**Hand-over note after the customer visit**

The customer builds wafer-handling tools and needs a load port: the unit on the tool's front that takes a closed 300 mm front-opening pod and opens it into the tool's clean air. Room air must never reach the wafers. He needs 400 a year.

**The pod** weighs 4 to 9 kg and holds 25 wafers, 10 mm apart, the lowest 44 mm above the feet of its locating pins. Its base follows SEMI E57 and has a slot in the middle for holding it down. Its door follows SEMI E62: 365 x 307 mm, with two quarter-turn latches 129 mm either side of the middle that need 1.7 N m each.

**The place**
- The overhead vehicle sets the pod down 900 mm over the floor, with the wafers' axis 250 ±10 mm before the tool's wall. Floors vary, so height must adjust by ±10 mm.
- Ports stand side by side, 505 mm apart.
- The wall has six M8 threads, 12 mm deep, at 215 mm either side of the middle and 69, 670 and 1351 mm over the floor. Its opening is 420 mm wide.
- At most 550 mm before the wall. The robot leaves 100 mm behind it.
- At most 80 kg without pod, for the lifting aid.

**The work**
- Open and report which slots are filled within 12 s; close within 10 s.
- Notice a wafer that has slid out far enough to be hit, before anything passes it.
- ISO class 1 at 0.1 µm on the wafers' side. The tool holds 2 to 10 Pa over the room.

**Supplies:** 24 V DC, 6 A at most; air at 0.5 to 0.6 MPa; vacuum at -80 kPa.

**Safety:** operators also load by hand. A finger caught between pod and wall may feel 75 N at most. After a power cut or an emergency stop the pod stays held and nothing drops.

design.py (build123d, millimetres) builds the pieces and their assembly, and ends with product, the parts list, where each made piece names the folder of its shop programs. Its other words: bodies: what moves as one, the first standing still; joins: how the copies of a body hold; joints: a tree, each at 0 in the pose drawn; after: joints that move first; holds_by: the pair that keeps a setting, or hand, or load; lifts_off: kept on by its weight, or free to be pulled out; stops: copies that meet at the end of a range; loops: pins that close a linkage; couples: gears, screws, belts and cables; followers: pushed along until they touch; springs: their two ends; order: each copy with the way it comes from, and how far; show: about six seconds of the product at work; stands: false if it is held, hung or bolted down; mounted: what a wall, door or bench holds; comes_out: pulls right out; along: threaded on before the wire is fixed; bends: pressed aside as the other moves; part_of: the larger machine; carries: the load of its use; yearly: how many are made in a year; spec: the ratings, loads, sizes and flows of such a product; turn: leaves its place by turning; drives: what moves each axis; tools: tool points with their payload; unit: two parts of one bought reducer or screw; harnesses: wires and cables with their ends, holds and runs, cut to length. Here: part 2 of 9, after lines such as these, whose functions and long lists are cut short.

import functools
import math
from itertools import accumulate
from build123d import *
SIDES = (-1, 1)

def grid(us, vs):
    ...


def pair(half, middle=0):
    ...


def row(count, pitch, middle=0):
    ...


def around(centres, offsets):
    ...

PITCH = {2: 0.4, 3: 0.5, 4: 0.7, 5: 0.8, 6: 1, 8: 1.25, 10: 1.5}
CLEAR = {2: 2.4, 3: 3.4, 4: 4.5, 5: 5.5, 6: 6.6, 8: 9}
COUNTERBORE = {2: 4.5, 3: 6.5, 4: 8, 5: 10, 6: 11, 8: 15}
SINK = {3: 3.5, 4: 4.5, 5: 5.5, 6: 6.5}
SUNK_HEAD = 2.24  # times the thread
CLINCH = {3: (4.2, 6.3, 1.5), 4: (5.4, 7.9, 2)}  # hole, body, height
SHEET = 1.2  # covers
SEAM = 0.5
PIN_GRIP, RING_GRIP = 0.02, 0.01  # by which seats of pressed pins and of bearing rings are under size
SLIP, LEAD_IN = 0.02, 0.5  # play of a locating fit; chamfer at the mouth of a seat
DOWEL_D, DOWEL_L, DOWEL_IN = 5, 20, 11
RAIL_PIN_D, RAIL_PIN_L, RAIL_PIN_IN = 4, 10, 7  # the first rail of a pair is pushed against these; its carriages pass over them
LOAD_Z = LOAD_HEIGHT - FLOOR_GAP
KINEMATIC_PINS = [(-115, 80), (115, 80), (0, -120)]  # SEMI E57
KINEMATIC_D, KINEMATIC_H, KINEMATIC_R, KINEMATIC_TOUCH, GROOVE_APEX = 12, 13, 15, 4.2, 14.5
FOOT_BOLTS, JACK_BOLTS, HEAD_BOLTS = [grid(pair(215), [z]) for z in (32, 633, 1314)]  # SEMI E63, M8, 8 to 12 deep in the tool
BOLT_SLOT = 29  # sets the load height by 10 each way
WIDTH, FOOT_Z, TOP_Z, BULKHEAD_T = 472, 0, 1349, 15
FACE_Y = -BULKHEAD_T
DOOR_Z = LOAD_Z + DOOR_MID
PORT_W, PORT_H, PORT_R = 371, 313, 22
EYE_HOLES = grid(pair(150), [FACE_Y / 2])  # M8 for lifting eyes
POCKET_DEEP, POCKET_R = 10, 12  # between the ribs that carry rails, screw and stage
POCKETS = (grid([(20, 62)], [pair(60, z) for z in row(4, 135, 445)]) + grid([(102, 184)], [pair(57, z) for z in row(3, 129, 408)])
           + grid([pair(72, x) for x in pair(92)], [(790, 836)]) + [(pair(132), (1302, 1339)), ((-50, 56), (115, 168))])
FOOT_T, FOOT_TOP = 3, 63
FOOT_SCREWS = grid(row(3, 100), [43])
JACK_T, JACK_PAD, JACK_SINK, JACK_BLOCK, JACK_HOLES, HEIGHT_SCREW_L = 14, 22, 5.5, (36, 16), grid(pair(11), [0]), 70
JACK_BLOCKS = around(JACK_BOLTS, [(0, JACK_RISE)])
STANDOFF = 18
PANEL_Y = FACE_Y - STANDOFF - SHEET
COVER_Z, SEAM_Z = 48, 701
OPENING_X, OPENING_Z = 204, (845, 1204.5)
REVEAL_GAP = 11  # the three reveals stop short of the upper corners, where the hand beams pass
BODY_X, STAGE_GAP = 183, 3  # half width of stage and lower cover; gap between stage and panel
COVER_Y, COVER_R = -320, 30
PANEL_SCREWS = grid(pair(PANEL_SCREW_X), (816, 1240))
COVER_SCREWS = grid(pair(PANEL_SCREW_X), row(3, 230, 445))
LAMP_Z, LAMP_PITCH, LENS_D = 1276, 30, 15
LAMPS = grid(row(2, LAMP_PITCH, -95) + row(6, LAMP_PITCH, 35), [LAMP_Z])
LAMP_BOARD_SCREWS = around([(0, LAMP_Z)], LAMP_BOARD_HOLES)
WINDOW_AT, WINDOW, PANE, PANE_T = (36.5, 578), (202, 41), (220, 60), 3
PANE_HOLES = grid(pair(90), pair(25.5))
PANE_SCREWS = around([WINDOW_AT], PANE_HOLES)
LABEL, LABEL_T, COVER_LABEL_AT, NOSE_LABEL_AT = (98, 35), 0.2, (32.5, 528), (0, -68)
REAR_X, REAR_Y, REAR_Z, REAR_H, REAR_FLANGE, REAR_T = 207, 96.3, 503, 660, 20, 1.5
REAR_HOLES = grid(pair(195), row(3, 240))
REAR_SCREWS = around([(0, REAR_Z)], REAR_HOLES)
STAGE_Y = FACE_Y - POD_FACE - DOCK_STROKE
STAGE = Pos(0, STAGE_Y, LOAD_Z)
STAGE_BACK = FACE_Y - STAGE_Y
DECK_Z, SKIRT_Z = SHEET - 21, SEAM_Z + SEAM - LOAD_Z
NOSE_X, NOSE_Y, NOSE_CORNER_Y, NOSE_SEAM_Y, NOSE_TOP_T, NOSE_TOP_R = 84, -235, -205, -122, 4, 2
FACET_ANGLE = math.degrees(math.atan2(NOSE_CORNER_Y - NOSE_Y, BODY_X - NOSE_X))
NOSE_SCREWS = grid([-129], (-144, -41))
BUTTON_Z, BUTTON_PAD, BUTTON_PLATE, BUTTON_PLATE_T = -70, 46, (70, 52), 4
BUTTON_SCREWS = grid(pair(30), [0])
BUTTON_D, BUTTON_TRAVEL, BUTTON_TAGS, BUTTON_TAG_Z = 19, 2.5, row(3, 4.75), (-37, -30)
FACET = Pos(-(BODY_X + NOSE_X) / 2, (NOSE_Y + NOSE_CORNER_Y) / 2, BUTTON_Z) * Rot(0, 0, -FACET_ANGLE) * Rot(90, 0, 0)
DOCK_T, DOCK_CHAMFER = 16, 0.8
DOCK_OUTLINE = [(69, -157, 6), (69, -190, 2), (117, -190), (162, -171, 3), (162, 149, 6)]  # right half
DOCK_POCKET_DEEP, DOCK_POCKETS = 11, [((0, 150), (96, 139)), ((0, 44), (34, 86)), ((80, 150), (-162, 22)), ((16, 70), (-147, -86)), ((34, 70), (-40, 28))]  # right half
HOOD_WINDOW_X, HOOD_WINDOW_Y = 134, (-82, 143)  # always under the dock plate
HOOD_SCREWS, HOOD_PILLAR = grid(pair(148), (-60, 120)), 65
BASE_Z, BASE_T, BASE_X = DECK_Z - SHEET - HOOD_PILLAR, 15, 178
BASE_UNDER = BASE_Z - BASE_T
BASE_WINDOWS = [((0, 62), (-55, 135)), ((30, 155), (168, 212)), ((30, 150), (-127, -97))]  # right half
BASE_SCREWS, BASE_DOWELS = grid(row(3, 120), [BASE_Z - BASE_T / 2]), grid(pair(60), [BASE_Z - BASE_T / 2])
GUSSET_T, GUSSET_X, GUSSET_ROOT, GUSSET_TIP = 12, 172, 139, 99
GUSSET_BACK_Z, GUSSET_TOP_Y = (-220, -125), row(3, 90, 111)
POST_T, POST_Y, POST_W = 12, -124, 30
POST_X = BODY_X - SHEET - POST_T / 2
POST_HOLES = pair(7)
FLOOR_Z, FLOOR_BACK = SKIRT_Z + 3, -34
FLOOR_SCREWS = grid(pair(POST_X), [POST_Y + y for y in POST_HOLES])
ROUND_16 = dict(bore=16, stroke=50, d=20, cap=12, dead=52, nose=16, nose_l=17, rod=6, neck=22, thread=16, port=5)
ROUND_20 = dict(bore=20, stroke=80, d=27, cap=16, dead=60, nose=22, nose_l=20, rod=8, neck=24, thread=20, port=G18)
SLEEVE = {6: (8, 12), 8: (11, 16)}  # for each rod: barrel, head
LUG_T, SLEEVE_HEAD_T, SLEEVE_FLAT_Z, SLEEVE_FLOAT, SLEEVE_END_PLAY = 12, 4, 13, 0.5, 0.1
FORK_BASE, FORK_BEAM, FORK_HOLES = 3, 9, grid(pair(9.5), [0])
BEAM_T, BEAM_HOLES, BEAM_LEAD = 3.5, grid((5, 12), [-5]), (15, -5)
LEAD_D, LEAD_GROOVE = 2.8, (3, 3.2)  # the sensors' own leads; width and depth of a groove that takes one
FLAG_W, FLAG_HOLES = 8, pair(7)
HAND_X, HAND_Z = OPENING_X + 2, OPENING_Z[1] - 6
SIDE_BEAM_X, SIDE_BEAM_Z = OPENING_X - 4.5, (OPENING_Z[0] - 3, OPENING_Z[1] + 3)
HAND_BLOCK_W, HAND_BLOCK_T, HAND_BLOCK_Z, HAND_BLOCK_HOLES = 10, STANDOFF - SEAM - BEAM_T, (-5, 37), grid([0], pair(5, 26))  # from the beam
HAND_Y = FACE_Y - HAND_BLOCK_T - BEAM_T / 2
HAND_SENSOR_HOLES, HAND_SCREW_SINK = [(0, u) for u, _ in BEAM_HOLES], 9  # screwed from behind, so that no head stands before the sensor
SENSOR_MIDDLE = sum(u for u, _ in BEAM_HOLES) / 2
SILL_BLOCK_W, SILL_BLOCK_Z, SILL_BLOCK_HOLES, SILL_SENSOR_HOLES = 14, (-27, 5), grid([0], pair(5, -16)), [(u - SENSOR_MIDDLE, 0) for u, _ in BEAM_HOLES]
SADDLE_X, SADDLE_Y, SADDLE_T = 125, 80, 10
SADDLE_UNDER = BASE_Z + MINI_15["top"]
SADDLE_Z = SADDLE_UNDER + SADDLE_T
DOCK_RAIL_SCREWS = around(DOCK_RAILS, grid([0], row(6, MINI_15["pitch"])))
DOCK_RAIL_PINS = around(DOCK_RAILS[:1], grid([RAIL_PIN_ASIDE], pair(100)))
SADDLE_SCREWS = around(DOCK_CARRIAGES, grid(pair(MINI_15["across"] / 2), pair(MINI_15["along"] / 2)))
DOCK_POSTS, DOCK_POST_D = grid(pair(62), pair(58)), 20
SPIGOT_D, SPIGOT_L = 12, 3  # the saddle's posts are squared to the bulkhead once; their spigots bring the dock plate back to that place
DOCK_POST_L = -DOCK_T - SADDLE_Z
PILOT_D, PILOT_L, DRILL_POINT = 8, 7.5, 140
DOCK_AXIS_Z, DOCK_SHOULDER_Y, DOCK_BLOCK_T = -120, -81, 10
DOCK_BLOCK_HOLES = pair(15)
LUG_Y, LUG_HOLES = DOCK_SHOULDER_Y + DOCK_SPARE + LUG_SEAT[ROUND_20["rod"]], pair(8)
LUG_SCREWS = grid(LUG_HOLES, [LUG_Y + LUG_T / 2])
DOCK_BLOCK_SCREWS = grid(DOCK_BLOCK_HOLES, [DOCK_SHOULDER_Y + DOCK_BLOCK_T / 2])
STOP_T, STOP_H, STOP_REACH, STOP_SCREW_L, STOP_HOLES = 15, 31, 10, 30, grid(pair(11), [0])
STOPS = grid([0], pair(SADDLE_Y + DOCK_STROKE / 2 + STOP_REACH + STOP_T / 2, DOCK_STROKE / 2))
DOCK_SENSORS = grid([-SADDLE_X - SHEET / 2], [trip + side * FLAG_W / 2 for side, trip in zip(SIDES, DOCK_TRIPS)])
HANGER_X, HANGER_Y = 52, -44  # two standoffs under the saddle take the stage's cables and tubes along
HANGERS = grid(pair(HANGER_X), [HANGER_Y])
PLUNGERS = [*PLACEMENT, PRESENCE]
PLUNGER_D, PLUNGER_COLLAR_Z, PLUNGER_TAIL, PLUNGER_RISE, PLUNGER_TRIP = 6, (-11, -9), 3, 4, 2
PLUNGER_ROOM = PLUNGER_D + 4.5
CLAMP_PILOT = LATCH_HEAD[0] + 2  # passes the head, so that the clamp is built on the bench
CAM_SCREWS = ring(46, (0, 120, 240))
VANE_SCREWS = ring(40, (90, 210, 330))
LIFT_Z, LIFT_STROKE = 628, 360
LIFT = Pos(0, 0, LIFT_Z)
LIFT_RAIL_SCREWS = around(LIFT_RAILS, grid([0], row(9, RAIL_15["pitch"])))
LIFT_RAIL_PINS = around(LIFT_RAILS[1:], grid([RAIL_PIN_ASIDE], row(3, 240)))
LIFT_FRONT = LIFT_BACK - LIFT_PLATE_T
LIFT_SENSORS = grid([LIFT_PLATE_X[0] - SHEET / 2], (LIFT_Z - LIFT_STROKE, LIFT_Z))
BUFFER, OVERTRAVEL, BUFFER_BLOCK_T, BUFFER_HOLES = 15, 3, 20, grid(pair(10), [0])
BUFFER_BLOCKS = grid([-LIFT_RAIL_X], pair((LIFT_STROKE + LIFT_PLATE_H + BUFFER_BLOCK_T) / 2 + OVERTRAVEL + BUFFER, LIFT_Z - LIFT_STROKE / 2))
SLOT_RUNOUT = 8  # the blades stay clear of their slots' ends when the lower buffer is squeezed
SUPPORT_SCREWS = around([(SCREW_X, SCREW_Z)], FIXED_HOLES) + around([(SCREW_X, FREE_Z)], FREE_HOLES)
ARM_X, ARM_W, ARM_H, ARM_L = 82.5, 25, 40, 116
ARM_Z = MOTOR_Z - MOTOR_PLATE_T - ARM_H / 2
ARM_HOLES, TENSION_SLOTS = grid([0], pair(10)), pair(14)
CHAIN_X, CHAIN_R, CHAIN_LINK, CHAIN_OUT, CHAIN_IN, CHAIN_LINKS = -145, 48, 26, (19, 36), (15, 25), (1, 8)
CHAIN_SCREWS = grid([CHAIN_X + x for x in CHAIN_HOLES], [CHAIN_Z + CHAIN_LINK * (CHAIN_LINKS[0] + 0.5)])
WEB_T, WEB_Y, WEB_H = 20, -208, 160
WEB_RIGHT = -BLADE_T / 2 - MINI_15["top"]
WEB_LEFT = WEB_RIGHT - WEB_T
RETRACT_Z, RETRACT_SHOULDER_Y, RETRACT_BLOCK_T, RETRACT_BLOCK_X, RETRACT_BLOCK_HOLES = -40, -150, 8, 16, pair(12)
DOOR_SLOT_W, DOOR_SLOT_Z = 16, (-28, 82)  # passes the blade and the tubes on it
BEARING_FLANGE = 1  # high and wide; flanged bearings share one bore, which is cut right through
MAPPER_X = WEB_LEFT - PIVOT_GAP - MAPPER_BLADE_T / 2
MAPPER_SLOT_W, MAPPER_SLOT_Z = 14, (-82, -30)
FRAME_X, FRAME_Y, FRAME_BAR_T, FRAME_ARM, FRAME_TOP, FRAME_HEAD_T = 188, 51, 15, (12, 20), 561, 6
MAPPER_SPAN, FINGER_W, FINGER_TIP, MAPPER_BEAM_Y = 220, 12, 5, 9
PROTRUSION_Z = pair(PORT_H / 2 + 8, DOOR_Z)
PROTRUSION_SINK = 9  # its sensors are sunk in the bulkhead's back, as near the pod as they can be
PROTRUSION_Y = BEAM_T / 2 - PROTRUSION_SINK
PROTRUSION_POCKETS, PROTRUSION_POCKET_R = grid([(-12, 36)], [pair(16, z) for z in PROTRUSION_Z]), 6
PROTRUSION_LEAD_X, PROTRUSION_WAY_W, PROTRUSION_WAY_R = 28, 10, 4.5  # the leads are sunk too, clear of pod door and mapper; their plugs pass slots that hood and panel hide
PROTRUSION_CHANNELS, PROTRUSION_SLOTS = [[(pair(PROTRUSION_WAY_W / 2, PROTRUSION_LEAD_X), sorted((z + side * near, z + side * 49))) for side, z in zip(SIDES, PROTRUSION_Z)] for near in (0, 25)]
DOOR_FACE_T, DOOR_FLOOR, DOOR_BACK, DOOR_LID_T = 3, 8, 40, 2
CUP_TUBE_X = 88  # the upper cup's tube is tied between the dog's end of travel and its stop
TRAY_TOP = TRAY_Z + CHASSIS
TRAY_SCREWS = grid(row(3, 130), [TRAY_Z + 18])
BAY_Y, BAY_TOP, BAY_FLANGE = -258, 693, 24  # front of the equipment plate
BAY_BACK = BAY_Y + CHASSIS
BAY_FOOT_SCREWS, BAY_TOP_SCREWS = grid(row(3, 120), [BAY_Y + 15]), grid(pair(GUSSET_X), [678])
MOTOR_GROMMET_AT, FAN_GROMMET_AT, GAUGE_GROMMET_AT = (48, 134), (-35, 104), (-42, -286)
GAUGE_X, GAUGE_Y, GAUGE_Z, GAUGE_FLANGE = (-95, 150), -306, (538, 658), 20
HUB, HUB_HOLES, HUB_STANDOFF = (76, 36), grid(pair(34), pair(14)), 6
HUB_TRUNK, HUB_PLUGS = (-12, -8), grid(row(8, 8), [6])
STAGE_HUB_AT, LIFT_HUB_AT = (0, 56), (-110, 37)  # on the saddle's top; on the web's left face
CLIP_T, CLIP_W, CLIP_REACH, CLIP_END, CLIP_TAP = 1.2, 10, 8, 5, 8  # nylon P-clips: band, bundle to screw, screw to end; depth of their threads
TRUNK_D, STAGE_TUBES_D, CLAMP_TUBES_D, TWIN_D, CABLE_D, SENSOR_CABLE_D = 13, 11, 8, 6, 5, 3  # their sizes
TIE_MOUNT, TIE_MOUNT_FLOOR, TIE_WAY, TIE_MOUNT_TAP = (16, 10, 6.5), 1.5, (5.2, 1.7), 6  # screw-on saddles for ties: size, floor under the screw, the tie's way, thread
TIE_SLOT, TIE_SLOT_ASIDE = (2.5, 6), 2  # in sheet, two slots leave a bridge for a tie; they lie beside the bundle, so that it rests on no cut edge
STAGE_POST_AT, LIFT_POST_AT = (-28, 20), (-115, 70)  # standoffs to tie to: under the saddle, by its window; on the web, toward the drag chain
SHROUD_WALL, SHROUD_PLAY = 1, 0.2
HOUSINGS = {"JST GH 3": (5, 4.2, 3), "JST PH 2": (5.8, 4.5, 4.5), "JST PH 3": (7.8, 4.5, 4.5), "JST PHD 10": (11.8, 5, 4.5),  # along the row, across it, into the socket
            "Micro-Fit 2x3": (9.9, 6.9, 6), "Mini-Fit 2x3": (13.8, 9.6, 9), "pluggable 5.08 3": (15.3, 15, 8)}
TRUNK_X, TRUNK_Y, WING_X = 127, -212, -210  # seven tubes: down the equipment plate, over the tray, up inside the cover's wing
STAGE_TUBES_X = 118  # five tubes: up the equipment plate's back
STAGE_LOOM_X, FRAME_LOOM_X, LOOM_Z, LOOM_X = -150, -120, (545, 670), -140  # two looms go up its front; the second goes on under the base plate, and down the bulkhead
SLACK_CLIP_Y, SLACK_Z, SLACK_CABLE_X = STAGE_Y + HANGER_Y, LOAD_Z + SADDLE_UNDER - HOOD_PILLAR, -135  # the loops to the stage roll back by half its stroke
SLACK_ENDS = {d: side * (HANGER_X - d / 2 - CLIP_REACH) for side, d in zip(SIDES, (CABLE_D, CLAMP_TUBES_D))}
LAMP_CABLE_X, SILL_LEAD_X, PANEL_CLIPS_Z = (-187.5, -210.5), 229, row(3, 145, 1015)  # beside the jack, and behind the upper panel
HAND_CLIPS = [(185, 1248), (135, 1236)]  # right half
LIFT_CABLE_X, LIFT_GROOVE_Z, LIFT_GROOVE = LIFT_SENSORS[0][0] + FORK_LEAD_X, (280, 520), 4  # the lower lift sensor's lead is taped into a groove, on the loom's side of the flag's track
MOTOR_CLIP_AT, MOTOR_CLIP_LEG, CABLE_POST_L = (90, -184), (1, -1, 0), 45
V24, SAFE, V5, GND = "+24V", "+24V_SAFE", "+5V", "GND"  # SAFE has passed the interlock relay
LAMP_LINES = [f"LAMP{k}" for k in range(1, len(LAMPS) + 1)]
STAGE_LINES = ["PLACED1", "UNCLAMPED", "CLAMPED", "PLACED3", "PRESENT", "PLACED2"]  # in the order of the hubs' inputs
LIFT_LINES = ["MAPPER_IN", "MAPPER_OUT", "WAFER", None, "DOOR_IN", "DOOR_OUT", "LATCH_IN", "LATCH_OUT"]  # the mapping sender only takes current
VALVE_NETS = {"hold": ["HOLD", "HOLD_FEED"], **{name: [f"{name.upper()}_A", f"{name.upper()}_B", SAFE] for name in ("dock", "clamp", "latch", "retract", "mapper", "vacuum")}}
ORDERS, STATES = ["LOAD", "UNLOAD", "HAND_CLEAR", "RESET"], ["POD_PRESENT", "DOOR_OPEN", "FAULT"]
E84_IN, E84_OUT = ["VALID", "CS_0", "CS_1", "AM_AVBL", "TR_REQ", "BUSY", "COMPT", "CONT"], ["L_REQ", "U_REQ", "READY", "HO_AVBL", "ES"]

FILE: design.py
SENSOR_NETS = {
    "button": ["BUTTON", GND, SAFE, "HOLD_FEED"],  # with the dock's reed switch, which feeds the hold valve; the controller reads it there
    "stage": [V24, *STAGE_LINES, GND],
    **{name: [V24, name.upper(), GND] for name in ("undocked", "docked", "lift_down", "lift_up")},
    "lamps": [V24, *LAMP_LINES, "HAND", GND],
    "protrusion": [V24, "PROTRUSION", GND],
    "lift": [V24, *filter(None, LIFT_LINES), GND],
    **{name: [V24, name.upper(), GND] for name in ("vacuum", "air")},
}
CONTROLLER_NETS = {
    "supply": [GND, "VIN"],
    **SENSOR_NETS,
    "valves": [net for nets in VALVE_NETS.values() for net in nets],
    "dump valve": ["DUMP_FEED", "DUMP"],
    "relay": ["STOP_PLUS", "STOP_MINUS", V24, SAFE, V24, "DUMP_FEED"],
    "servo drive": [V5, GND, SAFE, "BRAKE", "STEP", "DIRECTION", "ENABLE", "ALARM", "ENCODER_A", "ENCODER_B"],
    "parallel": ["TOOL_24V", *ORDERS, *STATES, "TOOL_0V", GND, "STOP_PLUS", "STOP_MINUS"],
    "handshake": ["E84_COM", *E84_OUT, *E84_IN, V24, GND],
    "serial": ["RXD", "TXD", GND],
}
LAMP_BOARD_NETS = {
    "controller": SENSOR_NETS["lamps"],
    "protrusion sender": [V24, GND],
    "left hand beam": [V24, GND, V24, "LEFT_LIT", GND],  # sender, then receiver
    "right hand beam": [V24, "LEFT_LIT", V24, "RIGHT_LIT", GND],
    "hand sender": [V24, "RIGHT_LIT"],
    "hand receiver": [V24, "HAND", GND],
}
HUB_INPUTS = [f"IN{k}" for k in range(1, len(HUB_PLUGS) + 1)]
HUB_NETS = {"trunk": [V24, *HUB_INPUTS, GND], **{name: [V24, name, GND] for name in HUB_INPUTS}}

# ---- Pod, from the wafers' axis at the pins' feet (SEMI E47.1)
POD_X, POD_BACK, POD_Z, POD_WALL = 170, -187, (21, 305), 3
POD_COLLAR_Y, POD_COLLAR, POD_RIM_Y, POD_RIM = 118, (373, 315, 23), 156, (390, 326, 32)
POD_ROOM_X, POD_FLOOR_Z, SHELF_X = 159, 27, 128
POD_NOTCH, POD_BAND_Z, POD_PANEL_X = (162, -150), (70, 256), 66
POD_WINDOW_W, POD_WINDOW_Z = 104, (46, 296)
POD_RIB_X, POD_RIB_Z, POD_DIMPLES = 114, (100, 234), grid(pair(84), (60, 280))
POD_BASE_OUTLINE = [(75, -190), (165, -175), (182, -152), (178, 112)]  # right half
POD_FEET = grid(pair(98), [-172]) + grid(pair(158), (-135, 95))
POD_FLANGE_W, POD_FLANGE_Z = 142, (330, 337.5)
HANDLE_Y, HANDLE_TILT, HANDLE_X, POD_RELIEF = 45, 21, 213, 2
HANDLE_LEGS = [[(POD_X, -10, 59, 44, 20), (196, 30, 60, 28, 18), (210, 60, 43, 16, 12)],  # x, y, z, width and height of each section
               [(POD_X, -22, -54, 50, 24), (196, 2, -54, 28, 18), (210, 28, -42, 16, 12)]]
CARD_Z, CARD_W, CARD_H = 76.5, 125, 78
POD_LIFT = 20  # clear of pins and clamp
WAFERS = 3  # in the lowest slots


# ---- Places and features
STAND = (Align.CENTER, Align.CENTER, Align.MIN)
HANG = (Align.CENTER, Align.CENTER, Align.MAX)
TURNS = {"+X": (0, 90, 0), "-X": (0, -90, 0), "+Y": (-90, 0, 0), "-Y": (90, 0, 0), "+Z": (0, 0, 0), "-Z": (180, 0, 0)}
LEFT, RIGHT, FRONT, BACK, BELOW, ABOVE = [-1, 0, 0], [1, 0, 0], [0, -1, 0], [0, 1, 0], [0, 0, -1], [0, 0, 1]


def at(way, level, point=(0, 0), turn=0):
    """A place on the face that looks that way and lies at that level; its z points out of the face."""
    xyz = list(point)
    xyz.insert("XYZ".index(way[1]), level)
    return Pos(*xyz) * Rot(*TURNS[way]) * Rot(0, 0, turn)


def on(way, level, points, turn=0):
    return [at(way, level, point, turn) for point in points]


def across_y(y):
    """The sketch plane (x, z) at y; it extrudes toward the front."""
    return Plane.XZ.offset(-y)


def both_halves(right):
    return right + [(-p[0], *p[1:]) for p in reversed(right)]


def outline(points):
    """A closed outline through (u, v) or (u, v, corner radius)."""
    with BuildSketch() as sketch:
        Polygon(*[p[:2] for p in points], align=None)
        for u, v, radius in (p for p in points if len(p) == 3):
            fillet(sketch.vertices().sort_by_distance((u, v, 0))[0], radius)
    return sketch.sketch


def span(us, vs, radius=0):
    corners = [(us[0], vs[0]), (us[1], vs[0]), (us[1], vs[1]), (us[0], vs[1])]
    return outline([(*p, radius) for p in corners] if radius else corners)


def mirrored_spans(fields, radius):
    """Rounded fields on both sides of the middle; one that starts there runs right across."""
    return [span(us, vs, radius) for (near, far), vs in fields for us in ([(near, far), (-far, -near)] if near else [(-far, far)])]


def folded(points, t):
    """The section of a sheet that lies to the left of a line through (u, v) or (u, v, inside radius); the radius is t if left out."""
    spots = [Vector(*p[:2]) for p in points]
    lefts = [Vector(a.Y - b.Y, b.X - a.X).normalized() for a, b in zip(spots, spots[1:])]
    near, far = [], []
    for p, spot, before, after in zip(points, spots, lefts[:1] + lefts, lefts + lefts[-1:]):
        other = spot + (before + after) * (t / (1 + before.dot(after)))
        radius, bend = p[2] if len(p) == 3 else t, before.cross(after).Z
        near.append((spot.X, spot.Y, radius + t * (bend > 0)) if bend else (spot.X, spot.Y))
        far.append((other.X, other.Y, radius + t * (bend < 0)) if bend else (other.X, other.Y))
    return outline(near + far[::-1])


def block(xs, ys, zs, mode=Mode.ADD):
    with Locations((sum(xs) / 2, sum(ys) / 2, sum(zs) / 2)):
        Box(abs(xs[1] - xs[0]), abs(ys[1] - ys[0]), abs(zs[1] - zs[0]), mode=mode)


def disc(d, zs, mode=Mode.ADD):
    with Locations((0, 0, sum(zs) / 2)):
        Cylinder(d / 2, abs(zs[1] - zs[0]), mode=mode)


def hexagon(flats, zs, mode=Mode.ADD):
    with BuildSketch(Plane.XY.offset(zs[0])) as sketch:
        RegularPolygon(flats / 2, 6, major_radius=False)
    extrude(sketch.sketch, zs[1] - zs[0], mode=mode)


def drill(places, d, depth):
    with Locations(*places):
        Cylinder(d / 2, depth, align=HANG, mode=Mode.SUBTRACT)


def tap(places, m, depth):
    """Blind tapped holes; the core hole runs three pitches deeper."""
    drill(places, m, depth)
    drill(places, m - PITCH[m], depth + 3 * PITCH[m])


def tap_through(places, m, thickness):
    drill(places, m, thickness)


def lead_in(places, d):
    with Locations(*places):
        Cone(d / 2, d / 2 + LEAD_IN, LEAD_IN, align=HANG, mode=Mode.SUBTRACT)


def ream(places, d, depth):
    drill(places, d, depth)
    lead_in(places, d)


def pin_seat(places, d, depth):
    """Blind seats for pins that are pressed in so deep; the drilled hole runs on under the reamer."""
    ream(places, d - PIN_GRIP, depth + 0.5)
    drill(places, d - 0.2, depth + 1.5)


def bearing_seat(faces, bearing, thickness):
    """One bore for two flanged bearings, with a recess for a flange in each face."""
    outside = bearing[2]
    drill(faces, outside + 2 * BEARING_FLANGE + 1, BEARING_FLANGE)
    ream([face * Pos(0, 0, -BEARING_FLANGE) for face in faces], outside - RING_GRIP, thickness)


def thread_end(m, pitch, shoulder, tip):
    """An outside thread with a chamfered tip, and a relief of two pitches at its shoulder."""
    way = math.copysign(1, tip - shoulder)
    root, start = m / 2 - 0.75 * pitch, shoulder + way * 2 * pitch
    revolve(Plane.XZ * outline([(0, shoulder), (root, shoulder), (root, start), (m / 2, start), (m / 2, tip - way * (m / 2 - root)), (root, tip), (0, tip)]), Axis.Z)


def sleeve_hole(place, size):
    drill([place], SLEEVE[size["rod"]][0] + 2 * SLEEVE_FLOAT, LUG_T)


def counterbore(places, m, thickness, sink=None):
    drill(places, CLEAR[m], thickness)
    drill(places, COUNTERBORE[m], sink or SINK[m])


def countersink(places, m, thickness):
    drill(places, CLEAR[m], thickness)
    with Locations(*places):
        Cone(m / 2, SUNK_HEAD * m / 2, (SUNK_HEAD - 1) * m / 2, align=HANG, mode=Mode.SUBTRACT)


MAPPER_SENSORS = [at("+Z", FRAME_TOP + FRAME_HEAD_T + BEAM_T / 2, (MAPPER_SPAN / 2, MAPPER_BEAM_Y), 90), at("-Z", FRAME_TOP + FRAME_HEAD_T + BEAM_T / 2, (-MAPPER_SPAN / 2, MAPPER_BEAM_Y), -90)]
MAPPER_SENSOR_SCREWS = [(side * (MAPPER_SPAN / 2 - v), MAPPER_BEAM_Y + u) for side in SIDES for u, v in BEAM_HOLES]
PROTRUSION_SENSORS = [at("-Y", PROTRUSION_Y, (0, PROTRUSION_Z[0])), at("+Y", PROTRUSION_Y, (0, PROTRUSION_Z[1]))]
PROTRUSION_SCREWS = [(u, z - side * v) for side, z in zip(SIDES, PROTRUSION_Z) for u, v in BEAM_HOLES]
HAND_SENSORS = [  # across the top; the receivers over both sides; their senders under the sill
    *[Plane((side * HAND_X, HAND_Y, HAND_Z), ABOVE, (0, -side, 0)).location for side in SIDES],
    *[Plane((side * SIDE_BEAM_X, HAND_Y, z), (out * side, 0, 0), (0, -side, 0)).location for z, out in zip(SIDE_BEAM_Z[::-1], SIDES) for side in SIDES]]
HAND_BLOCKS = (on("-Y", FACE_Y, grid(pair(HAND_X + HAND_BLOCK_W / 2), [HAND_Z]))
               + [at("-Y", FACE_Y, (side * SIDE_BEAM_X, SIDE_BEAM_Z[1] + HAND_BLOCK_W / 2), side * 90) for side in SIDES])
SILL_BLOCKS = on("-Y", FACE_Y, grid(pair(SIDE_BEAM_X + SENSOR_MIDDLE), [SIDE_BEAM_Z[0] - HAND_BLOCK_W / 2]))
HAND_BLOCK_SCREWS, HAND_SENSOR_SCREWS = [[place * Pos(*hole) for places, holes in zip((HAND_BLOCKS, SILL_BLOCKS), both) for place in places for hole in holes]
                                         for both in ((HAND_BLOCK_HOLES, SILL_BLOCK_HOLES), (HAND_SENSOR_HOLES, SILL_SENSOR_HOLES))]


SADDLE = STAGE * Pos(0, 0, SADDLE_UNDER)
HUB_SEATS = [SADDLE * at("+Z", SADDLE_T, STAGE_HUB_AT), LIFT * at("-X", WEB_LEFT, LIFT_HUB_AT, 90)]


def seats(name, holder, d, way, level, points, leg):
    """Named places on a face of the holder, for a bundle of that diameter that runs along their y; their x points along leg. Several are numbered."""
    return {f"{name} {k}" if len(points) > 1 else name: (holder, d, Plane(place.position, leg, Plane(place).z_dir).location) for k, place in enumerate(on(way, level, points), 1)}


def held_on(table, holder, frame=Pos()):
    return [frame.inverse() * place for name, _, place in table.values() if holder in (None, name)]


def clip_screws(holder=None, frame=Pos()):
    """Where the clips' screws enter their holder, in that frame."""
    return [frame.inverse() * place * Pos(d / 2 + CLIP_REACH, 0, 0) for name, d, place in CLIPS.values() if holder in (None, name)]


def clip_places(size):
    return [place for _, d, place in CLIPS.values() if d == size]


def tie_mount_holes(holder, frame=Pos()):
    tap(held_on(TIE_MOUNTS, holder, frame), 3, TIE_MOUNT_TAP)


def tie_slots(holder, frame, thickness):
    places = [frame.inverse() * place * Pos(x, 0, 0) for name, d, place in BRIDGES.values() if name == holder for x in pair(d / 2 + TIE_SLOT_ASIDE)]
    with BuildSketch(*map(Plane, places)) as slots:
        SlotOverall(*TIE_SLOT[::-1], rotation=90)
    extrude(slots.sketch, -thickness, mode=Mode.SUBTRACT)


def shroud(mouth, housing):
    """The socket for a crimp housing or terminal plug; its row lies along the x of its mouth."""
    width, height, deep = HOUSINGS[housing]
    with Locations(mouth):
        Box(width + 2 * (SHROUD_PLAY + SHROUD_WALL), height + 2 * (SHROUD_PLAY + SHROUD_WALL), deep + SHROUD_WALL, align=HANG)
        Box(width + 2 * SHROUD_PLAY, height + 2 * SHROUD_PLAY, deep, align=HANG, mode=Mode.SUBTRACT)


BASE_LOW, BASE_TOP = LOAD_Z + BASE_UNDER, LOAD_Z + BASE_Z
CLIPS = {  # P-clips
    **seats("plate back", "Equipment plate", TRUNK_D, "+Y", BAY_BACK, grid([TRUNK_X], (375, 265, 155)), LEFT),
    **seats("tray", "Floor tray", TRUNK_D, "+Z", TRAY_TOP, grid((40, -108), [TRUNK_Y]), FRONT),
    **seats("tray corner", "Floor tray", TRUNK_D, "+Z", TRAY_TOP, [(CHAIN_X, -80)], RIGHT),
    **seats("wing", "Bulkhead", TRUNK_D, "-Y", FACE_Y, grid([WING_X], row(3, 150, 325)), RIGHT),
    **seats("stage tubes", "Equipment plate", STAGE_TUBES_D, "+Y", BAY_BACK, grid([STAGE_TUBES_X], (550, 650)), RIGHT),
    **seats("tube loop", "Base plate", CLAMP_TUBES_D, "-Z", BASE_LOW, [(STAGE_TUBES_X, SLACK_CLIP_Y)], LEFT),
    **seats("tube hanger", "Hanger", CLAMP_TUBES_D, "-Z", SLACK_Z, [(SLACK_ENDS[CLAMP_TUBES_D], SLACK_CLIP_Y)], RIGHT),
    **seats("cable loop", "Base plate", CABLE_D, "-Z", BASE_LOW, [(SLACK_CABLE_X, SLACK_CLIP_Y)], RIGHT),
    **seats("cable hanger", "Hanger", CABLE_D, "-Z", SLACK_Z, [(SLACK_ENDS[CABLE_D], SLACK_CLIP_Y)], LEFT),
    **seats("motor cables", "Cable post", STAGE_TUBES_D, "+Z", TRAY_TOP + CABLE_POST_L, [MOTOR_CLIP_AT], MOTOR_CLIP_LEG),
    **seats("jack", "Bulkhead", CABLE_D, "-Y", FACE_Y, grid(LAMP_CABLE_X[:1], (610, 757)), LEFT),
    **seats("jamb", "Bulkhead", CABLE_D, "-Y", FACE_Y, grid(LAMP_CABLE_X[1:], PANEL_CLIPS_Z), LEFT),
    **seats("lamps", "Bulkhead", CABLE_D, "-Y", FACE_Y, [(-175, LAMP_Z)], ABOVE),
    **{name: seat for hand, side in zip(("left", "right"), SIDES) for table in (
        seats(f"{hand} sill", "Bulkhead", SENSOR_CABLE_D, "-Y", FACE_Y, grid([side * SILL_LEAD_X], [z + 20 for z in PANEL_CLIPS_Z]), (-side, 0, 0)),
        seats(f"{hand} corner", "Bulkhead", CABLE_D, "-Y", FACE_Y, [(side * HAND_CLIPS[0][0], HAND_CLIPS[0][1])], ABOVE),
        seats(f"{hand} lintel", "Bulkhead", TWIN_D, "-Y", FACE_Y, [(side * HAND_CLIPS[1][0], HAND_CLIPS[1][1])], BELOW)) for name, seat in table.items()},
}
CABLE_POST = clip_screws("Cable post")[0] * Pos(0, 0, -CABLE_POST_L)
TIE_MOUNTS = {
    **seats("wall", "Bulkhead", 10, "-Y", FACE_Y, grid([LOOM_X], (705, 600)), RIGHT),
    **seats("base", "Base plate", 12, "-Z", BASE_LOW, grid([LOOM_X], (-205, -105)), RIGHT),
    **seats("nose", "Base plate", 4, "-Z", BASE_LOW, [(-158, -330)], RIGHT),
    **seats("dock tubes", "Base plate", 8, "-Z", BASE_LOW, [(150, SLACK_CLIP_Y)], RIGHT),
    **seats("dock sensors", "Base plate", 4.5, "+Z", BASE_TOP, [(LOOM_X, -115), (-152, -195)], RIGHT),
    **seats("sill", "Base plate", LEAD_D, "+Z", BASE_TOP, grid((-90, -10), [-27]), BACK),
    **seats("rear plunger", "Saddle", 2, "+Z", LOAD_Z + SADDLE_Z, grid(pair(62), [-211.5]), BACK),
    **seats("front plungers", "Saddle", 3, "+Z", LOAD_Z + SADDLE_Z, [(24, -278)], RIGHT),
    **seats("web top", "Lift web", 12.5, "+Z", LIFT_Z + WEB_H / 2, [(WEB_RIGHT - WEB_T / 2, -80)], BACK),
    **seats("mapper tubes", "Lift web", 6.5, "-X", WEB_LEFT, [(-172, 665)], BACK),
    **seats("mapper reeds", "Lift web", 4.5, "-X", WEB_LEFT, [(-180, 597)], ABOVE),
    **seats("pivot", "Lift web", 4.5, "-X", WEB_LEFT, [(-118, 622)], BACK),
    **seats("lift plate", "Lift plate", 8, "-Y", LIFT_FRONT, [(28, 660)], RIGHT),
    **seats("retract block", "Retract block", 6.5, "+X", RETRACT_BLOCK_X, [(RETRACT_SHOULDER_Y + RETRACT_BLOCK_T / 2, 570)], ABOVE),
    **seats("latch", "Door body", 8, "+Y", FACE_Y + DOOR_FLOOR, [(-105, 945)], ABOVE),
    **seats("cup tube", "Door body", 4, "+Y", FACE_Y + DOOR_FLOOR, [(CUP_TUBE_X, DOOR_Z)], RIGHT),
}
BRIDGES = {
    **seats("stage loom", "Equipment plate", 9, "-Y", BAY_Y, grid([STAGE_LOOM_X], LOOM_Z), RIGHT),
    **seats("frame loom", "Equipment plate", 12, "-Y", BAY_Y, grid([FRAME_LOOM_X], LOOM_Z), RIGHT),
    **seats("valves", "Equipment plate", 6, "-Y", BAY_Y, grid((28, 76), [508]), ABOVE),
    **seats("commands", "Equipment plate", 5, "-Y", BAY_Y, grid((-88, -2), [345]), ABOVE),
    **seats("inlet", "Equipment plate", 5, "-Y", BAY_Y, grid((105, 22), [108]), ABOVE),
    **seats("fan", "Equipment plate", 2.5, "-Y", BAY_Y, grid((-65, -135), [FAN_GROMMET_AT[1]]), ABOVE),
    **seats("vacuum", "Equipment plate", 6, "-Y", BAY_Y, grid([157], (190, 310)), RIGHT),
    **seats("gauge tubes", "Equipment plate", 5, "-Y", BAY_Y, grid([168], (400, 550)), RIGHT),
    **seats("gauge leads", "Gauge panel", 4.5, "+Z", GAUGE_Z[0] + SHEET, [(0, GAUGE_GROMMET_AT[1] + 8)], BACK),
}


# ---- Frame
def make_bulkhead():
    with BuildPart() as bulkhead:
        with BuildSketch(Plane.XZ):
            add(span(pair(WIDTH / 2), (FOOT_Z, TOP_Z)))
            add(span(pair(PORT_W / 2), pair(PORT_H / 2, DOOR_Z), PORT_R), mode=Mode.SUBTRACT)
            for x, w, (low, high) in ((0, DOOR_SLOT_W, DOOR_SLOT_Z), (MAPPER_X, MAPPER_SLOT_W, MAPPER_SLOT_Z)):  # slots for the blades
                add(span(pair(w / 2, x), (LIFT_Z - LIFT_STROKE - SLOT_RUNOUT + low, LIFT_Z + high), 6), mode=Mode.SUBTRACT)
            with Locations(*FOOT_BOLTS, *JACK_BOLTS, *HEAD_BOLTS):
                SlotOverall(BOLT_SLOT, CLEAR[8], rotation=90, mode=Mode.SUBTRACT)
        extrude(amount=BULKHEAD_T)
        with BuildSketch(across_y(FACE_Y)):
            add([span(xs, zs, POCKET_R) for xs, zs in POCKETS])
        extrude(amount=-POCKET_DEEP, mode=Mode.SUBTRACT)
        with BuildSketch(Plane.XZ):
            add([span(xs, zs, PROTRUSION_POCKET_R) for xs, zs in PROTRUSION_POCKETS])
            add([span(xs, zs, PROTRUSION_WAY_R) for xs, zs in PROTRUSION_CHANNELS])
        extrude(amount=PROTRUSION_SINK, mode=Mode.SUBTRACT)
        with BuildSketch(Plane.XZ):
            add([span(xs, zs, PROTRUSION_WAY_R) for xs, zs in PROTRUSION_SLOTS])
        extrude(amount=BULKHEAD_T, mode=Mode.SUBTRACT)
        with BuildSketch(across_y(FACE_Y)):
            with Locations((LIFT_CABLE_X, sum(LIFT_GROOVE_Z) / 2)):
                SlotCenterToCenter(LIFT_GROOVE_Z[1] - LIFT_GROOVE_Z[0], SENSOR_CABLE_D, rotation=90)
        extrude(amount=-LIFT_GROOVE, mode=Mode.SUBTRACT)
        # from the front; blind where the back seals on the tool's wall
        tap(on("-Y", FACE_Y, PANEL_SCREWS + COVER_SCREWS), 4, 9.5)
        tap(on("-Y", FACE_Y, LAMP_BOARD_SCREWS + CHAIN_SCREWS + around(LIFT_SENSORS, FORK_HOLES)) + HAND_BLOCK_SCREWS, 3, 8)
        tap(on("-Y", FACE_Y, FOOT_SCREWS + around(JACK_BLOCKS, JACK_HOLES)), 5, 9)
        tap_through(on("-Y", FACE_Y, LIFT_RAIL_SCREWS), 4, BULKHEAD_T)
        tap_through(on("-Y", FACE_Y, TRAY_SCREWS), 5, BULKHEAD_T)
        tap_through(on("-Y", FACE_Y, SUPPORT_SCREWS), 6, BULKHEAD_T)
        drill(on("-Y", FACE_Y, REAR_SCREWS), CLEAR[4], BULKHEAD_T)
        ream(on("-Y", FACE_Y, around([(0, LOAD_Z)], BASE_DOWELS)), DOWEL_D + SLIP, BULKHEAD_T)
        pin_seat(on("-Y", FACE_Y, LIFT_RAIL_PINS), RAIL_PIN_D, RAIL_PIN_IN)
        tap(clip_screws("Bulkhead"), 4, CLIP_TAP)
        tie_mount_holes("Bulkhead")
        # from the back
        counterbore(on("+Y", 0, around([(0, LOAD_Z)], BASE_SCREWS + grid(pair(GUSSET_X), GUSSET_BACK_Z)) + around([(ARM_X, ARM_Z)], ARM_HOLES)), 6, BULKHEAD_T)
        counterbore(on("+Y", 0, around(BUFFER_BLOCKS, BUFFER_HOLES)), 5, BULKHEAD_T)
        tap(on("+Y", -PROTRUSION_SINK, PROTRUSION_SCREWS), 2, 3.5)
        tap(on("+Z", TOP_Z, EYE_HOLES), 8, 16)
    return bulkhead.part

def make_foot_plate():
    with BuildPart() as plate:
        with BuildSketch(Plane.XZ):
            add(span(pair(WIDTH / 2), (FOOT_Z, COVER_Z - SEAM)))
            add(span(pair(WIDTH / 2 - 4), (FOOT_Z, FOOT_TOP)))  # runs up behind the cover
            with Locations(*FOOT_BOLTS):
                SlotOverall(BOLT_SLOT, CLEAR[8], rotation=90, mode=Mode.SUBTRACT)
        extrude(amount=FOOT_T)
        drill(on("+Y", 0, FOOT_SCREWS), CLEAR[5], FOOT_T)
    return plate.part


def make_jack_pad():
    with BuildPart() as pad:
        Box(JACK_PAD, JACK_PAD, JACK_T, align=STAND)
        chamfer(pad.edges().filter_by(Axis.Z), 1)
        counterbore([at("+Z", JACK_T)], 8, JACK_T, JACK_SINK)
    return pad.part


def make_jack_block():
    width, height = JACK_BLOCK
    with BuildPart() as holder:
        Box(width, height, JACK_T, align=STAND)
        counterbore(on("+Z", JACK_T, JACK_HOLES), 5, JACK_T)
        tap_through([at("+Y", height / 2, (0, JACK_T / 2))], 6, height)
    return holder.part


def make_base_plate():
    neck, front, step = POST_X - POST_T / 2, POST_Y - POST_W / 2, POST_Y + POST_W / 2 + 8
    with BuildPart() as plate:
        with BuildSketch(Plane.XY.offset(BASE_UNDER)):
            add(outline(both_halves([(neck, front), (neck, step, 6.5), (BASE_X, step), (BASE_X, STAGE_BACK)])))
            add(mirrored_spans(BASE_WINDOWS, 10), mode=Mode.SUBTRACT)
        extrude(amount=BASE_T)
        tap(on("+Z", BASE_Z, DOCK_RAIL_SCREWS + around(DOCK_SENSORS, FORK_HOLES)), 3, 8)
        tap_through(on("+Z", BASE_Z, HOOD_SCREWS), 4, BASE_T)
        tap_through(on("+Z", BASE_Z, around(STOPS, STOP_HOLES)), 5, BASE_T)
        counterbore(on("+Z", BASE_Z, grid(pair(GUSSET_X), GUSSET_TOP_Y)), 5, BASE_T)
        counterbore(on("+Z", BASE_Z, DOCK_BLOCK_SCREWS), 5, BASE_T)
        tap(on("+Y", STAGE_BACK, BASE_SCREWS), 6, 14)
        pin_seat(on("+Y", STAGE_BACK, BASE_DOWELS), DOWEL_D, DOWEL_IN)
        pin_seat(on("+Z", BASE_Z, DOCK_RAIL_PINS), RAIL_PIN_D, RAIL_PIN_IN)
        tap(clip_screws("Base plate", STAGE), 4, CLIP_TAP)
        tie_mount_holes("Base plate", STAGE)
        for way, side in (("-X", -1), ("+X", 1)):
            tap(on(way, side * neck, grid([POST_Y + y for y in POST_HOLES], [BASE_Z - BASE_T / 2])), 5, 12)
    return plate.part


def make_gusset():
    tip = BAY_BACK - STAGE_Y
    with BuildPart() as gusset:
        with BuildSketch(Plane.YZ):
            add(outline([(tip, BASE_UNDER), (tip, BASE_UNDER - GUSSET_TIP), (STAGE_BACK, BASE_UNDER - GUSSET_ROOT), (STAGE_BACK, BASE_UNDER)]))
            add(span((tip + 30, STAGE_BACK - 35), (BASE_UNDER - GUSSET_TIP + 20, BASE_UNDER - 28), 15), mode=Mode.SUBTRACT)
        extrude(amount=GUSSET_T / 2, both=True)
        tap(on("+Y", STAGE_BACK, grid([0], GUSSET_BACK_Z)), 6, 14)
        tap(on("+Z", BASE_UNDER, grid([0], GUSSET_TOP_Y)), 5, 13)
        tap([at("-Y", tip, (0, BAY_TOP_SCREWS[0][1] - LOAD_Z))], 5, 13)
    return gusset.part


def make_nose_post():
    with BuildPart() as post:
        block(pair(POST_T / 2), pair(POST_W / 2), (FLOOR_Z + SHEET, DECK_Z - NOSE_TOP_T))
        counterbore(on("+X", POST_T / 2, grid(POST_HOLES, [BASE_Z - BASE_T / 2])), 5, POST_T)
        tap_through(on("+X", POST_T / 2, [(side * (y - POST_Y), z) for side in SIDES for y, z in NOSE_SCREWS]), 3, POST_T)  # serves either side
        tap(on("-Z", FLOOR_Z + SHEET, grid([0], POST_HOLES)), 4, 8)
    return post.part


def sensor_block(width, zs, holes, sensor_holes):
    """Brings a hand beam's sensor forward to the panel's skin."""
    with BuildPart() as holder:
        block(pair(width / 2), zs, (0, HAND_BLOCK_T))
        counterbore(on("+Z", HAND_BLOCK_T, holes), 3, HAND_BLOCK_T)
        counterbore(on("-Z", 0, sensor_holes), 2, HAND_BLOCK_T, HAND_SCREW_SINK)
    return holder.part


def make_hand_sensor_block():
    return sensor_block(HAND_BLOCK_W, HAND_BLOCK_Z, HAND_BLOCK_HOLES, HAND_SENSOR_HOLES)


def make_sill_sensor_block():
    return sensor_block(SILL_BLOCK_W, SILL_BLOCK_Z, SILL_BLOCK_HOLES, SILL_SENSOR_HOLES)


# ---- Covers
def make_upper_panel():
    edge, lip, relief, (low, high) = WIDTH / 2, STANDOFF + SHEET - SEAM, 2 * SHEET + SEAM, OPENING_Z
    head, jamb = OPENING_X - lip, high - REVEAL_GAP
    with BuildPart() as panel:
        with BuildSketch(Plane.XY.offset(SEAM_Z + SEAM)):
            add(folded([(-edge, lip), (-edge, 0), (edge, 0), (edge, lip)], SHEET))
        extrude(amount=TOP_Z - relief - SEAM_Z - SEAM)
        with BuildSketch(Plane.YZ):
            add(folded([(lip, TOP_Z), (0, TOP_Z), (0, TOP_Z - relief)], SHEET))
        extrude(amount=edge - relief, both=True)
        with BuildSketch(Plane.XZ):
            add(span(pair(OPENING_X), OPENING_Z))
            add(span(pair(OPENING_X + relief), (low, jamb + SHEET)))
            add(span(pair(head + SHEET), (low, high + relief)))
            add(span(pair(BODY_X + STAGE_GAP), (SEAM_Z, low)))
        extrude(amount=-SHEET, mode=Mode.SUBTRACT)
        with BuildSketch(Plane.XY.offset(low + SHEET)):  # reveals of the opening; each has a relief at its ends
            add(folded([(OPENING_X, lip), (OPENING_X, 0), (OPENING_X + relief, 0)], SHEET))
            mirror(about=Plane.YZ)
        extrude(amount=jamb - low - SHEET)
        with BuildSketch(Plane.YZ):  # the upper edge is folded back too, so that no cut edge meets a finger
            add(folded([(0, high + relief), (0, high), (lip, high)], SHEET))
        extrude(amount=head, both=True)
        drill(on("-Y", 0, LAMPS), LENS_D + 0.2, SHEET)
        drill(on("-Y", 0, PANEL_SCREWS), CLEAR[4], SHEET)
    return panel.part


def make_lower_cover():
    with BuildPart() as cover:
        with BuildSketch(Plane.XY.offset(COVER_Z)):
            add(folded(both_halves([(-WIDTH / 2, FACE_Y - SEAM), (-WIDTH / 2, PANEL_Y), (-BODY_X, PANEL_Y), (-BODY_X, COVER_Y, COVER_R - SHEET)]), SHEET))
        extrude(amount=SEAM_Z - COVER_Z)
        with BuildSketch(across_y(COVER_Y)):
            with Locations(WINDOW_AT):
                RectangleRounded(*WINDOW, 1)
        extrude(amount=-SHEET, mode=Mode.SUBTRACT)
        drill(on("-Y", COVER_Y, PANE_SCREWS), CLINCH[3][0], SHEET)
        drill(on("-Y", PANEL_Y, COVER_SCREWS), 5, SHEET)
    return cover.part


def make_window_pane():
    with BuildPart() as pane:
        with BuildSketch():
            RectangleRounded(*PANE, 8)
        extrude(amount=PANE_T)
        drill(on("+Z", PANE_T, PANE_HOLES), CLEAR[3], PANE_T)
    return pane.part


def make_label():
    with BuildPart() as label:
        with BuildSketch():
            RectangleRounded(*LABEL, 1)
        extrude(amount=LABEL_T)
    return label.part


def make_lens():
    with BuildPart() as lens:
        disc(LENS_D, (-SHEET, 1.5))
        fillet(lens.edges().sort_by(Axis.Z)[-1], 1.2)
        disc(LENS_D + 4, (-SHEET - 1.5, -SHEET))  # glued behind the panel
    return lens.part


def make_stage_hood():
    with BuildPart() as hood:
        with BuildSketch(across_y(STAGE_BACK - SEAM)):
            add(folded(both_halves([(BODY_X, SKIRT_Z), (BODY_X, DECK_Z)]), SHEET))
        extrude(amount=STAGE_BACK - SEAM - NOSE_SEAM_Y)
        with BuildSketch(Plane.XY.offset(DECK_Z)):
            add(span(pair(HOOD_WINDOW_X), HOOD_WINDOW_Y, 8))
        extrude(amount=-SHEET, mode=Mode.SUBTRACT)
        drill(on("+Z", DECK_Z, HOOD_SCREWS), CLEAR[4], SHEET)
    return hood.part


def nose_line(inset=0, back=NOSE_SEAM_Y - SEAM):
    """The plan of the nose from left to right, that far inside its face."""
    shift = inset * math.tan(math.radians(45 - FACET_ANGLE / 2))
    return both_halves([(inset - BODY_X, back), (inset - BODY_X, NOSE_CORNER_Y + shift), (inset * math.tan(math.radians(FACET_ANGLE / 2)) - NOSE_X, NOSE_Y + inset)])


def make_stage_nose():
    with BuildPart() as nose:
        with BuildSketch(Plane.XY.offset(SKIRT_Z)):
            add(folded(nose_line(), SHEET))
        extrude(amount=DECK_Z - NOSE_TOP_T - SKIRT_Z)
        with BuildSketch(Plane(FACET)):
            RectangleRounded(BUTTON_PAD + 0.8, BUTTON_PAD + 0.8, 1)
        extrude(amount=2 * SHEET, both=True, mode=Mode.SUBTRACT)
        drill([FACET * place for place in on("+Z", SHEET, BUTTON_SCREWS)], CLEAR[3], 3 * SHEET)
        drill(on("-X", -BODY_X, NOSE_SCREWS) + on("+X", BODY_X, NOSE_SCREWS), CLEAR[3], SHEET)
    return nose.part


def make_nose_top():
    line = nose_line()
    with BuildPart() as top:
        with BuildSketch():
            add(outline([line[0], *[(*p, 2 * SHEET) for p in line[1:-1]], line[-1]]))
        extrude(amount=-NOSE_TOP_T)
        fillet(top.edges().group_by(Axis.Z)[-1].sort_by(Axis.Y)[:-1], NOSE_TOP_R)
    return top.part


def make_stage_floor():
    with BuildPart() as floor:
        with BuildSketch():
            add(outline([(*p, 2) for p in nose_line(SHEET + SEAM, FLOOR_BACK)]))
        extrude(amount=SHEET)
        drill(on("+Z", SHEET, FLOOR_SCREWS), CLEAR[4], SHEET)
    return floor.part


def make_button_plate():
    with BuildPart() as plate:
        with BuildSketch():
            RectangleRounded(BUTTON_PAD, BUTTON_PAD, 1)
        extrude(amount=-SHEET)
        with BuildSketch(Plane.XY.offset(-SHEET)):  # behind the nose
            RectangleRounded(*BUTTON_PLATE, 3)
        extrude(amount=-BUTTON_PLATE_T)
        Hole(BUTTON_D / 2 + 0.1)
        tap_through(on("+Z", -SHEET, BUTTON_SCREWS), 3, BUTTON_PLATE_T)
    return plate.part


def make_rear_cheek():  # serves either side
    with BuildPart() as cheek:
        with BuildSketch():
            add(folded([(REAR_X - REAR_FLANGE, 0), (REAR_X, 0), (REAR_X, REAR_Y), (REAR_X - REAR_FLANGE, REAR_Y)], REAR_T))
        extrude(amount=REAR_H / 2, both=True)
        drill(on("-Y", 0, [(x, z) for x, z in REAR_HOLES if x > 0]), CLINCH[4][0], REAR_Y)
    return cheek.part


def make_rear_cover():  # comes off straight backward; the well is open above and below, so that clean air falls through it
    with BuildPart() as cover:
        with BuildSketch(Plane.XZ):
            RectangleRounded(2 * REAR_X, REAR_H, 3)
        extrude(amount=-REAR_T)
        drill(on("-Y", 0, REAR_HOLES), 5, REAR_T)
    return cover.part


# ---- Dock slide and clamp
def make_dock_plate():
    with BuildPart() as plate:
        with BuildSketch():
            add(outline(both_halves(DOCK_OUTLINE)))
        extrude(amount=-DOCK_T)
        chamfer(plate.edges().filter_by(Plane.XY), DOCK_CHAMFER)
        with BuildSketch(Plane.XY.offset(-DOCK_T)):
            add(mirrored_spans(DOCK_POCKETS, 9))
        extrude(amount=DOCK_POCKET_DEEP, mode=Mode.SUBTRACT)
        ream([at("-Z", -DOCK_T)], CLAMP_PILOT, DOCK_T)
        ream(on("+Z", 0, KINEMATIC_PINS), PILOT_D, PILOT_L + 0.5)
        counterbore(on("-Z", -DOCK_T, KINEMATIC_PINS), 4, DOCK_T)
        counterbore(on("+Z", 0, DOCK_POSTS), 6, DOCK_T)
        ream(on("-Z", -DOCK_T, DOCK_POSTS), SPIGOT_D, SPIGOT_L + 0.5)
        drill(on("-Z", -DOCK_T, PLUNGERS), PLUNGER_D + 0.2, DOCK_T)
        drill(on("-Z", -DOCK_T, PLUNGERS), PLUNGER_ROOM, DOCK_T + PLUNGER_COLLAR_Z[1] + PLUNGER_RISE)
        tap(on("-Z", -DOCK_T, around(PLUNGERS, FORK_HOLES)), 3, 8)
        tap(on("-Z", -DOCK_T, CAM_SCREWS), 4, 9)
    return plate.part


def make_kinematic_pin():  # SEMI E57: the rounded end bears on the groove's flanks at 45 degrees
    touch = (KINEMATIC_TOUCH, GROOVE_APEX - KINEMATIC_TOUCH)
    r0, z0 = [v - KINEMATIC_R * math.sqrt(0.5) for v in touch]
    shoulder = (KINEMATIC_D / 2, z0 + math.sqrt(KINEMATIC_R**2 - (KINEMATIC_D / 2 - r0) ** 2))
    tip = (r0 + math.sqrt(KINEMATIC_R**2 - (KINEMATIC_H - z0) ** 2), KINEMATIC_H)
    core = 4 - PITCH[4]
    with BuildPart() as pin:
        with BuildSketch(Plane.XZ):
            with BuildLine():
                Polyline(tip, (0, KINEMATIC_H), (0, 0), (KINEMATIC_D / 2, 0), shoulder)
                ThreePointArc(shoulder, touch, tip)
            make_face()
        revolve(axis=Axis.Z)
        disc(PILOT_D - SLIP, (-PILOT_L, 0))
        fillet(pin.edges().filter_by(Plane.XY).group_by(Axis.Z)[1].sort_by(SortBy.LENGTH)[0], LEAD_IN)  # against cracks in hardening
        chamfer(pin.edges().sort_by(Axis.Z)[0], 0.5)
        tap([at("-Z", -PILOT_L)], 4, PILOT_L)
        with Locations((0, 0, 3 * PITCH[4])):  # the drill's point
            Cone(core / 2, 0, core / 2 / math.tan(math.radians(DRILL_POINT / 2)), align=STAND, mode=Mode.SUBTRACT)
    return pin.part


def make_saddle():
    with BuildPart() as saddle:
        with BuildSketch():
            RectangleRounded(2 * SADDLE_X, 2 * SADDLE_Y, 6)
            with Locations(*grid(pair(HANGER_X), [0])):  # ways for the hub's cable and the clamp's leads
                RectangleRounded(36, 64, 10, mode=Mode.SUBTRACT)
        extrude(amount=SADDLE_T)
        ream([at("-Z", 0)], CLAMP_PILOT, SADDLE_T)
        counterbore(on("+Z", SADDLE_T, SADDLE_SCREWS), 3, SADDLE_T)
        counterbore(on("+Z", SADDLE_T, VANE_SCREWS), 4, SADDLE_T)
        counterbore(on("+Z", SADDLE_T, LUG_SCREWS), 5, SADDLE_T)
        ream(on("+Z", SADDLE_T, DOCK_POSTS), SPIGOT_D, SPIGOT_L + 0.5)
        drill(on("+Z", SADDLE_T, DOCK_POSTS), CLEAR[6], SADDLE_T)
        tap_through(on("-Z", 0, [*HANGERS, STAGE_POST_AT]), 4, SADDLE_T)
        tap_through(on("+Z", SADDLE_T, around([STAGE_HUB_AT], HUB_HOLES)) + held_on(TIE_MOUNTS, "Saddle", SADDLE), 3, SADDLE_T)
        tap(on("-X", -SADDLE_X, grid(FLAG_HOLES, [SADDLE_T / 2])), 3, 8)
    return saddle.part


def make_dock_post():
    with BuildPart() as post:
        disc(DOCK_POST_D, (0, DOCK_POST_L))
        chamfer(post.edges().filter_by(GeomType.CIRCLE), 0.5)
        disc(SPIGOT_D - 2 * SLIP, (-SPIGOT_L, DOCK_POST_L + SPIGOT_L))
        chamfer([post.edges().sort_by(Axis.Z)[end] for end in (0, -1)], LEAD_IN)
        tap([at("-Z", -SPIGOT_L), at("+Z", DOCK_POST_L + SPIGOT_L)], 6, 16)
    return post.part


def rod_sleeve(m):
    barrel, head = SLEEVE[m]
    neck = LUG_T + SLEEVE_END_PLAY
    with BuildPart() as sleeve:
        disc(barrel, (0, neck))
        disc(head, (neck, neck + SLEEVE_HEAD_T))
        for side in SIDES:  # spanner flats
            block((side * (head / 2 - 1), side * head), pair(head), (SLEEVE_FLAT_Z, neck + SLEEVE_HEAD_T), Mode.SUBTRACT)
        tap_through([at("-Z", 0)], m, neck + SLEEVE_HEAD_T)
    return sleeve.part


def make_large_rod_sleeve():
    return rod_sleeve(ROUND_20["rod"])


def make_small_rod_sleeve():
    return rod_sleeve(ROUND_16["rod"])


def make_dock_lug():
    top = SADDLE_UNDER - DOCK_AXIS_Z
    with BuildPart() as lug:
        block(pair(15), (0, LUG_T), (-12, top))
        sleeve_hole(at("-Y", 0), ROUND_20)
        tap(on("+Z", top, grid(LUG_HOLES, [LUG_T / 2])), 5, 14)
    return lug.part


def make_dock_cylinder_block():
    top = BASE_UNDER - DOCK_AXIS_Z
    with BuildPart() as holder:
        block(pair(20), (0, DOCK_BLOCK_T), pair(top))
        drill([at("-Y", 0)], ROUND_20["nose"] + 0.2, DOCK_BLOCK_T)
        tap(on("+Z", top, grid(DOCK_BLOCK_HOLES, [DOCK_BLOCK_T / 2])), 5, 12)
    return holder.part
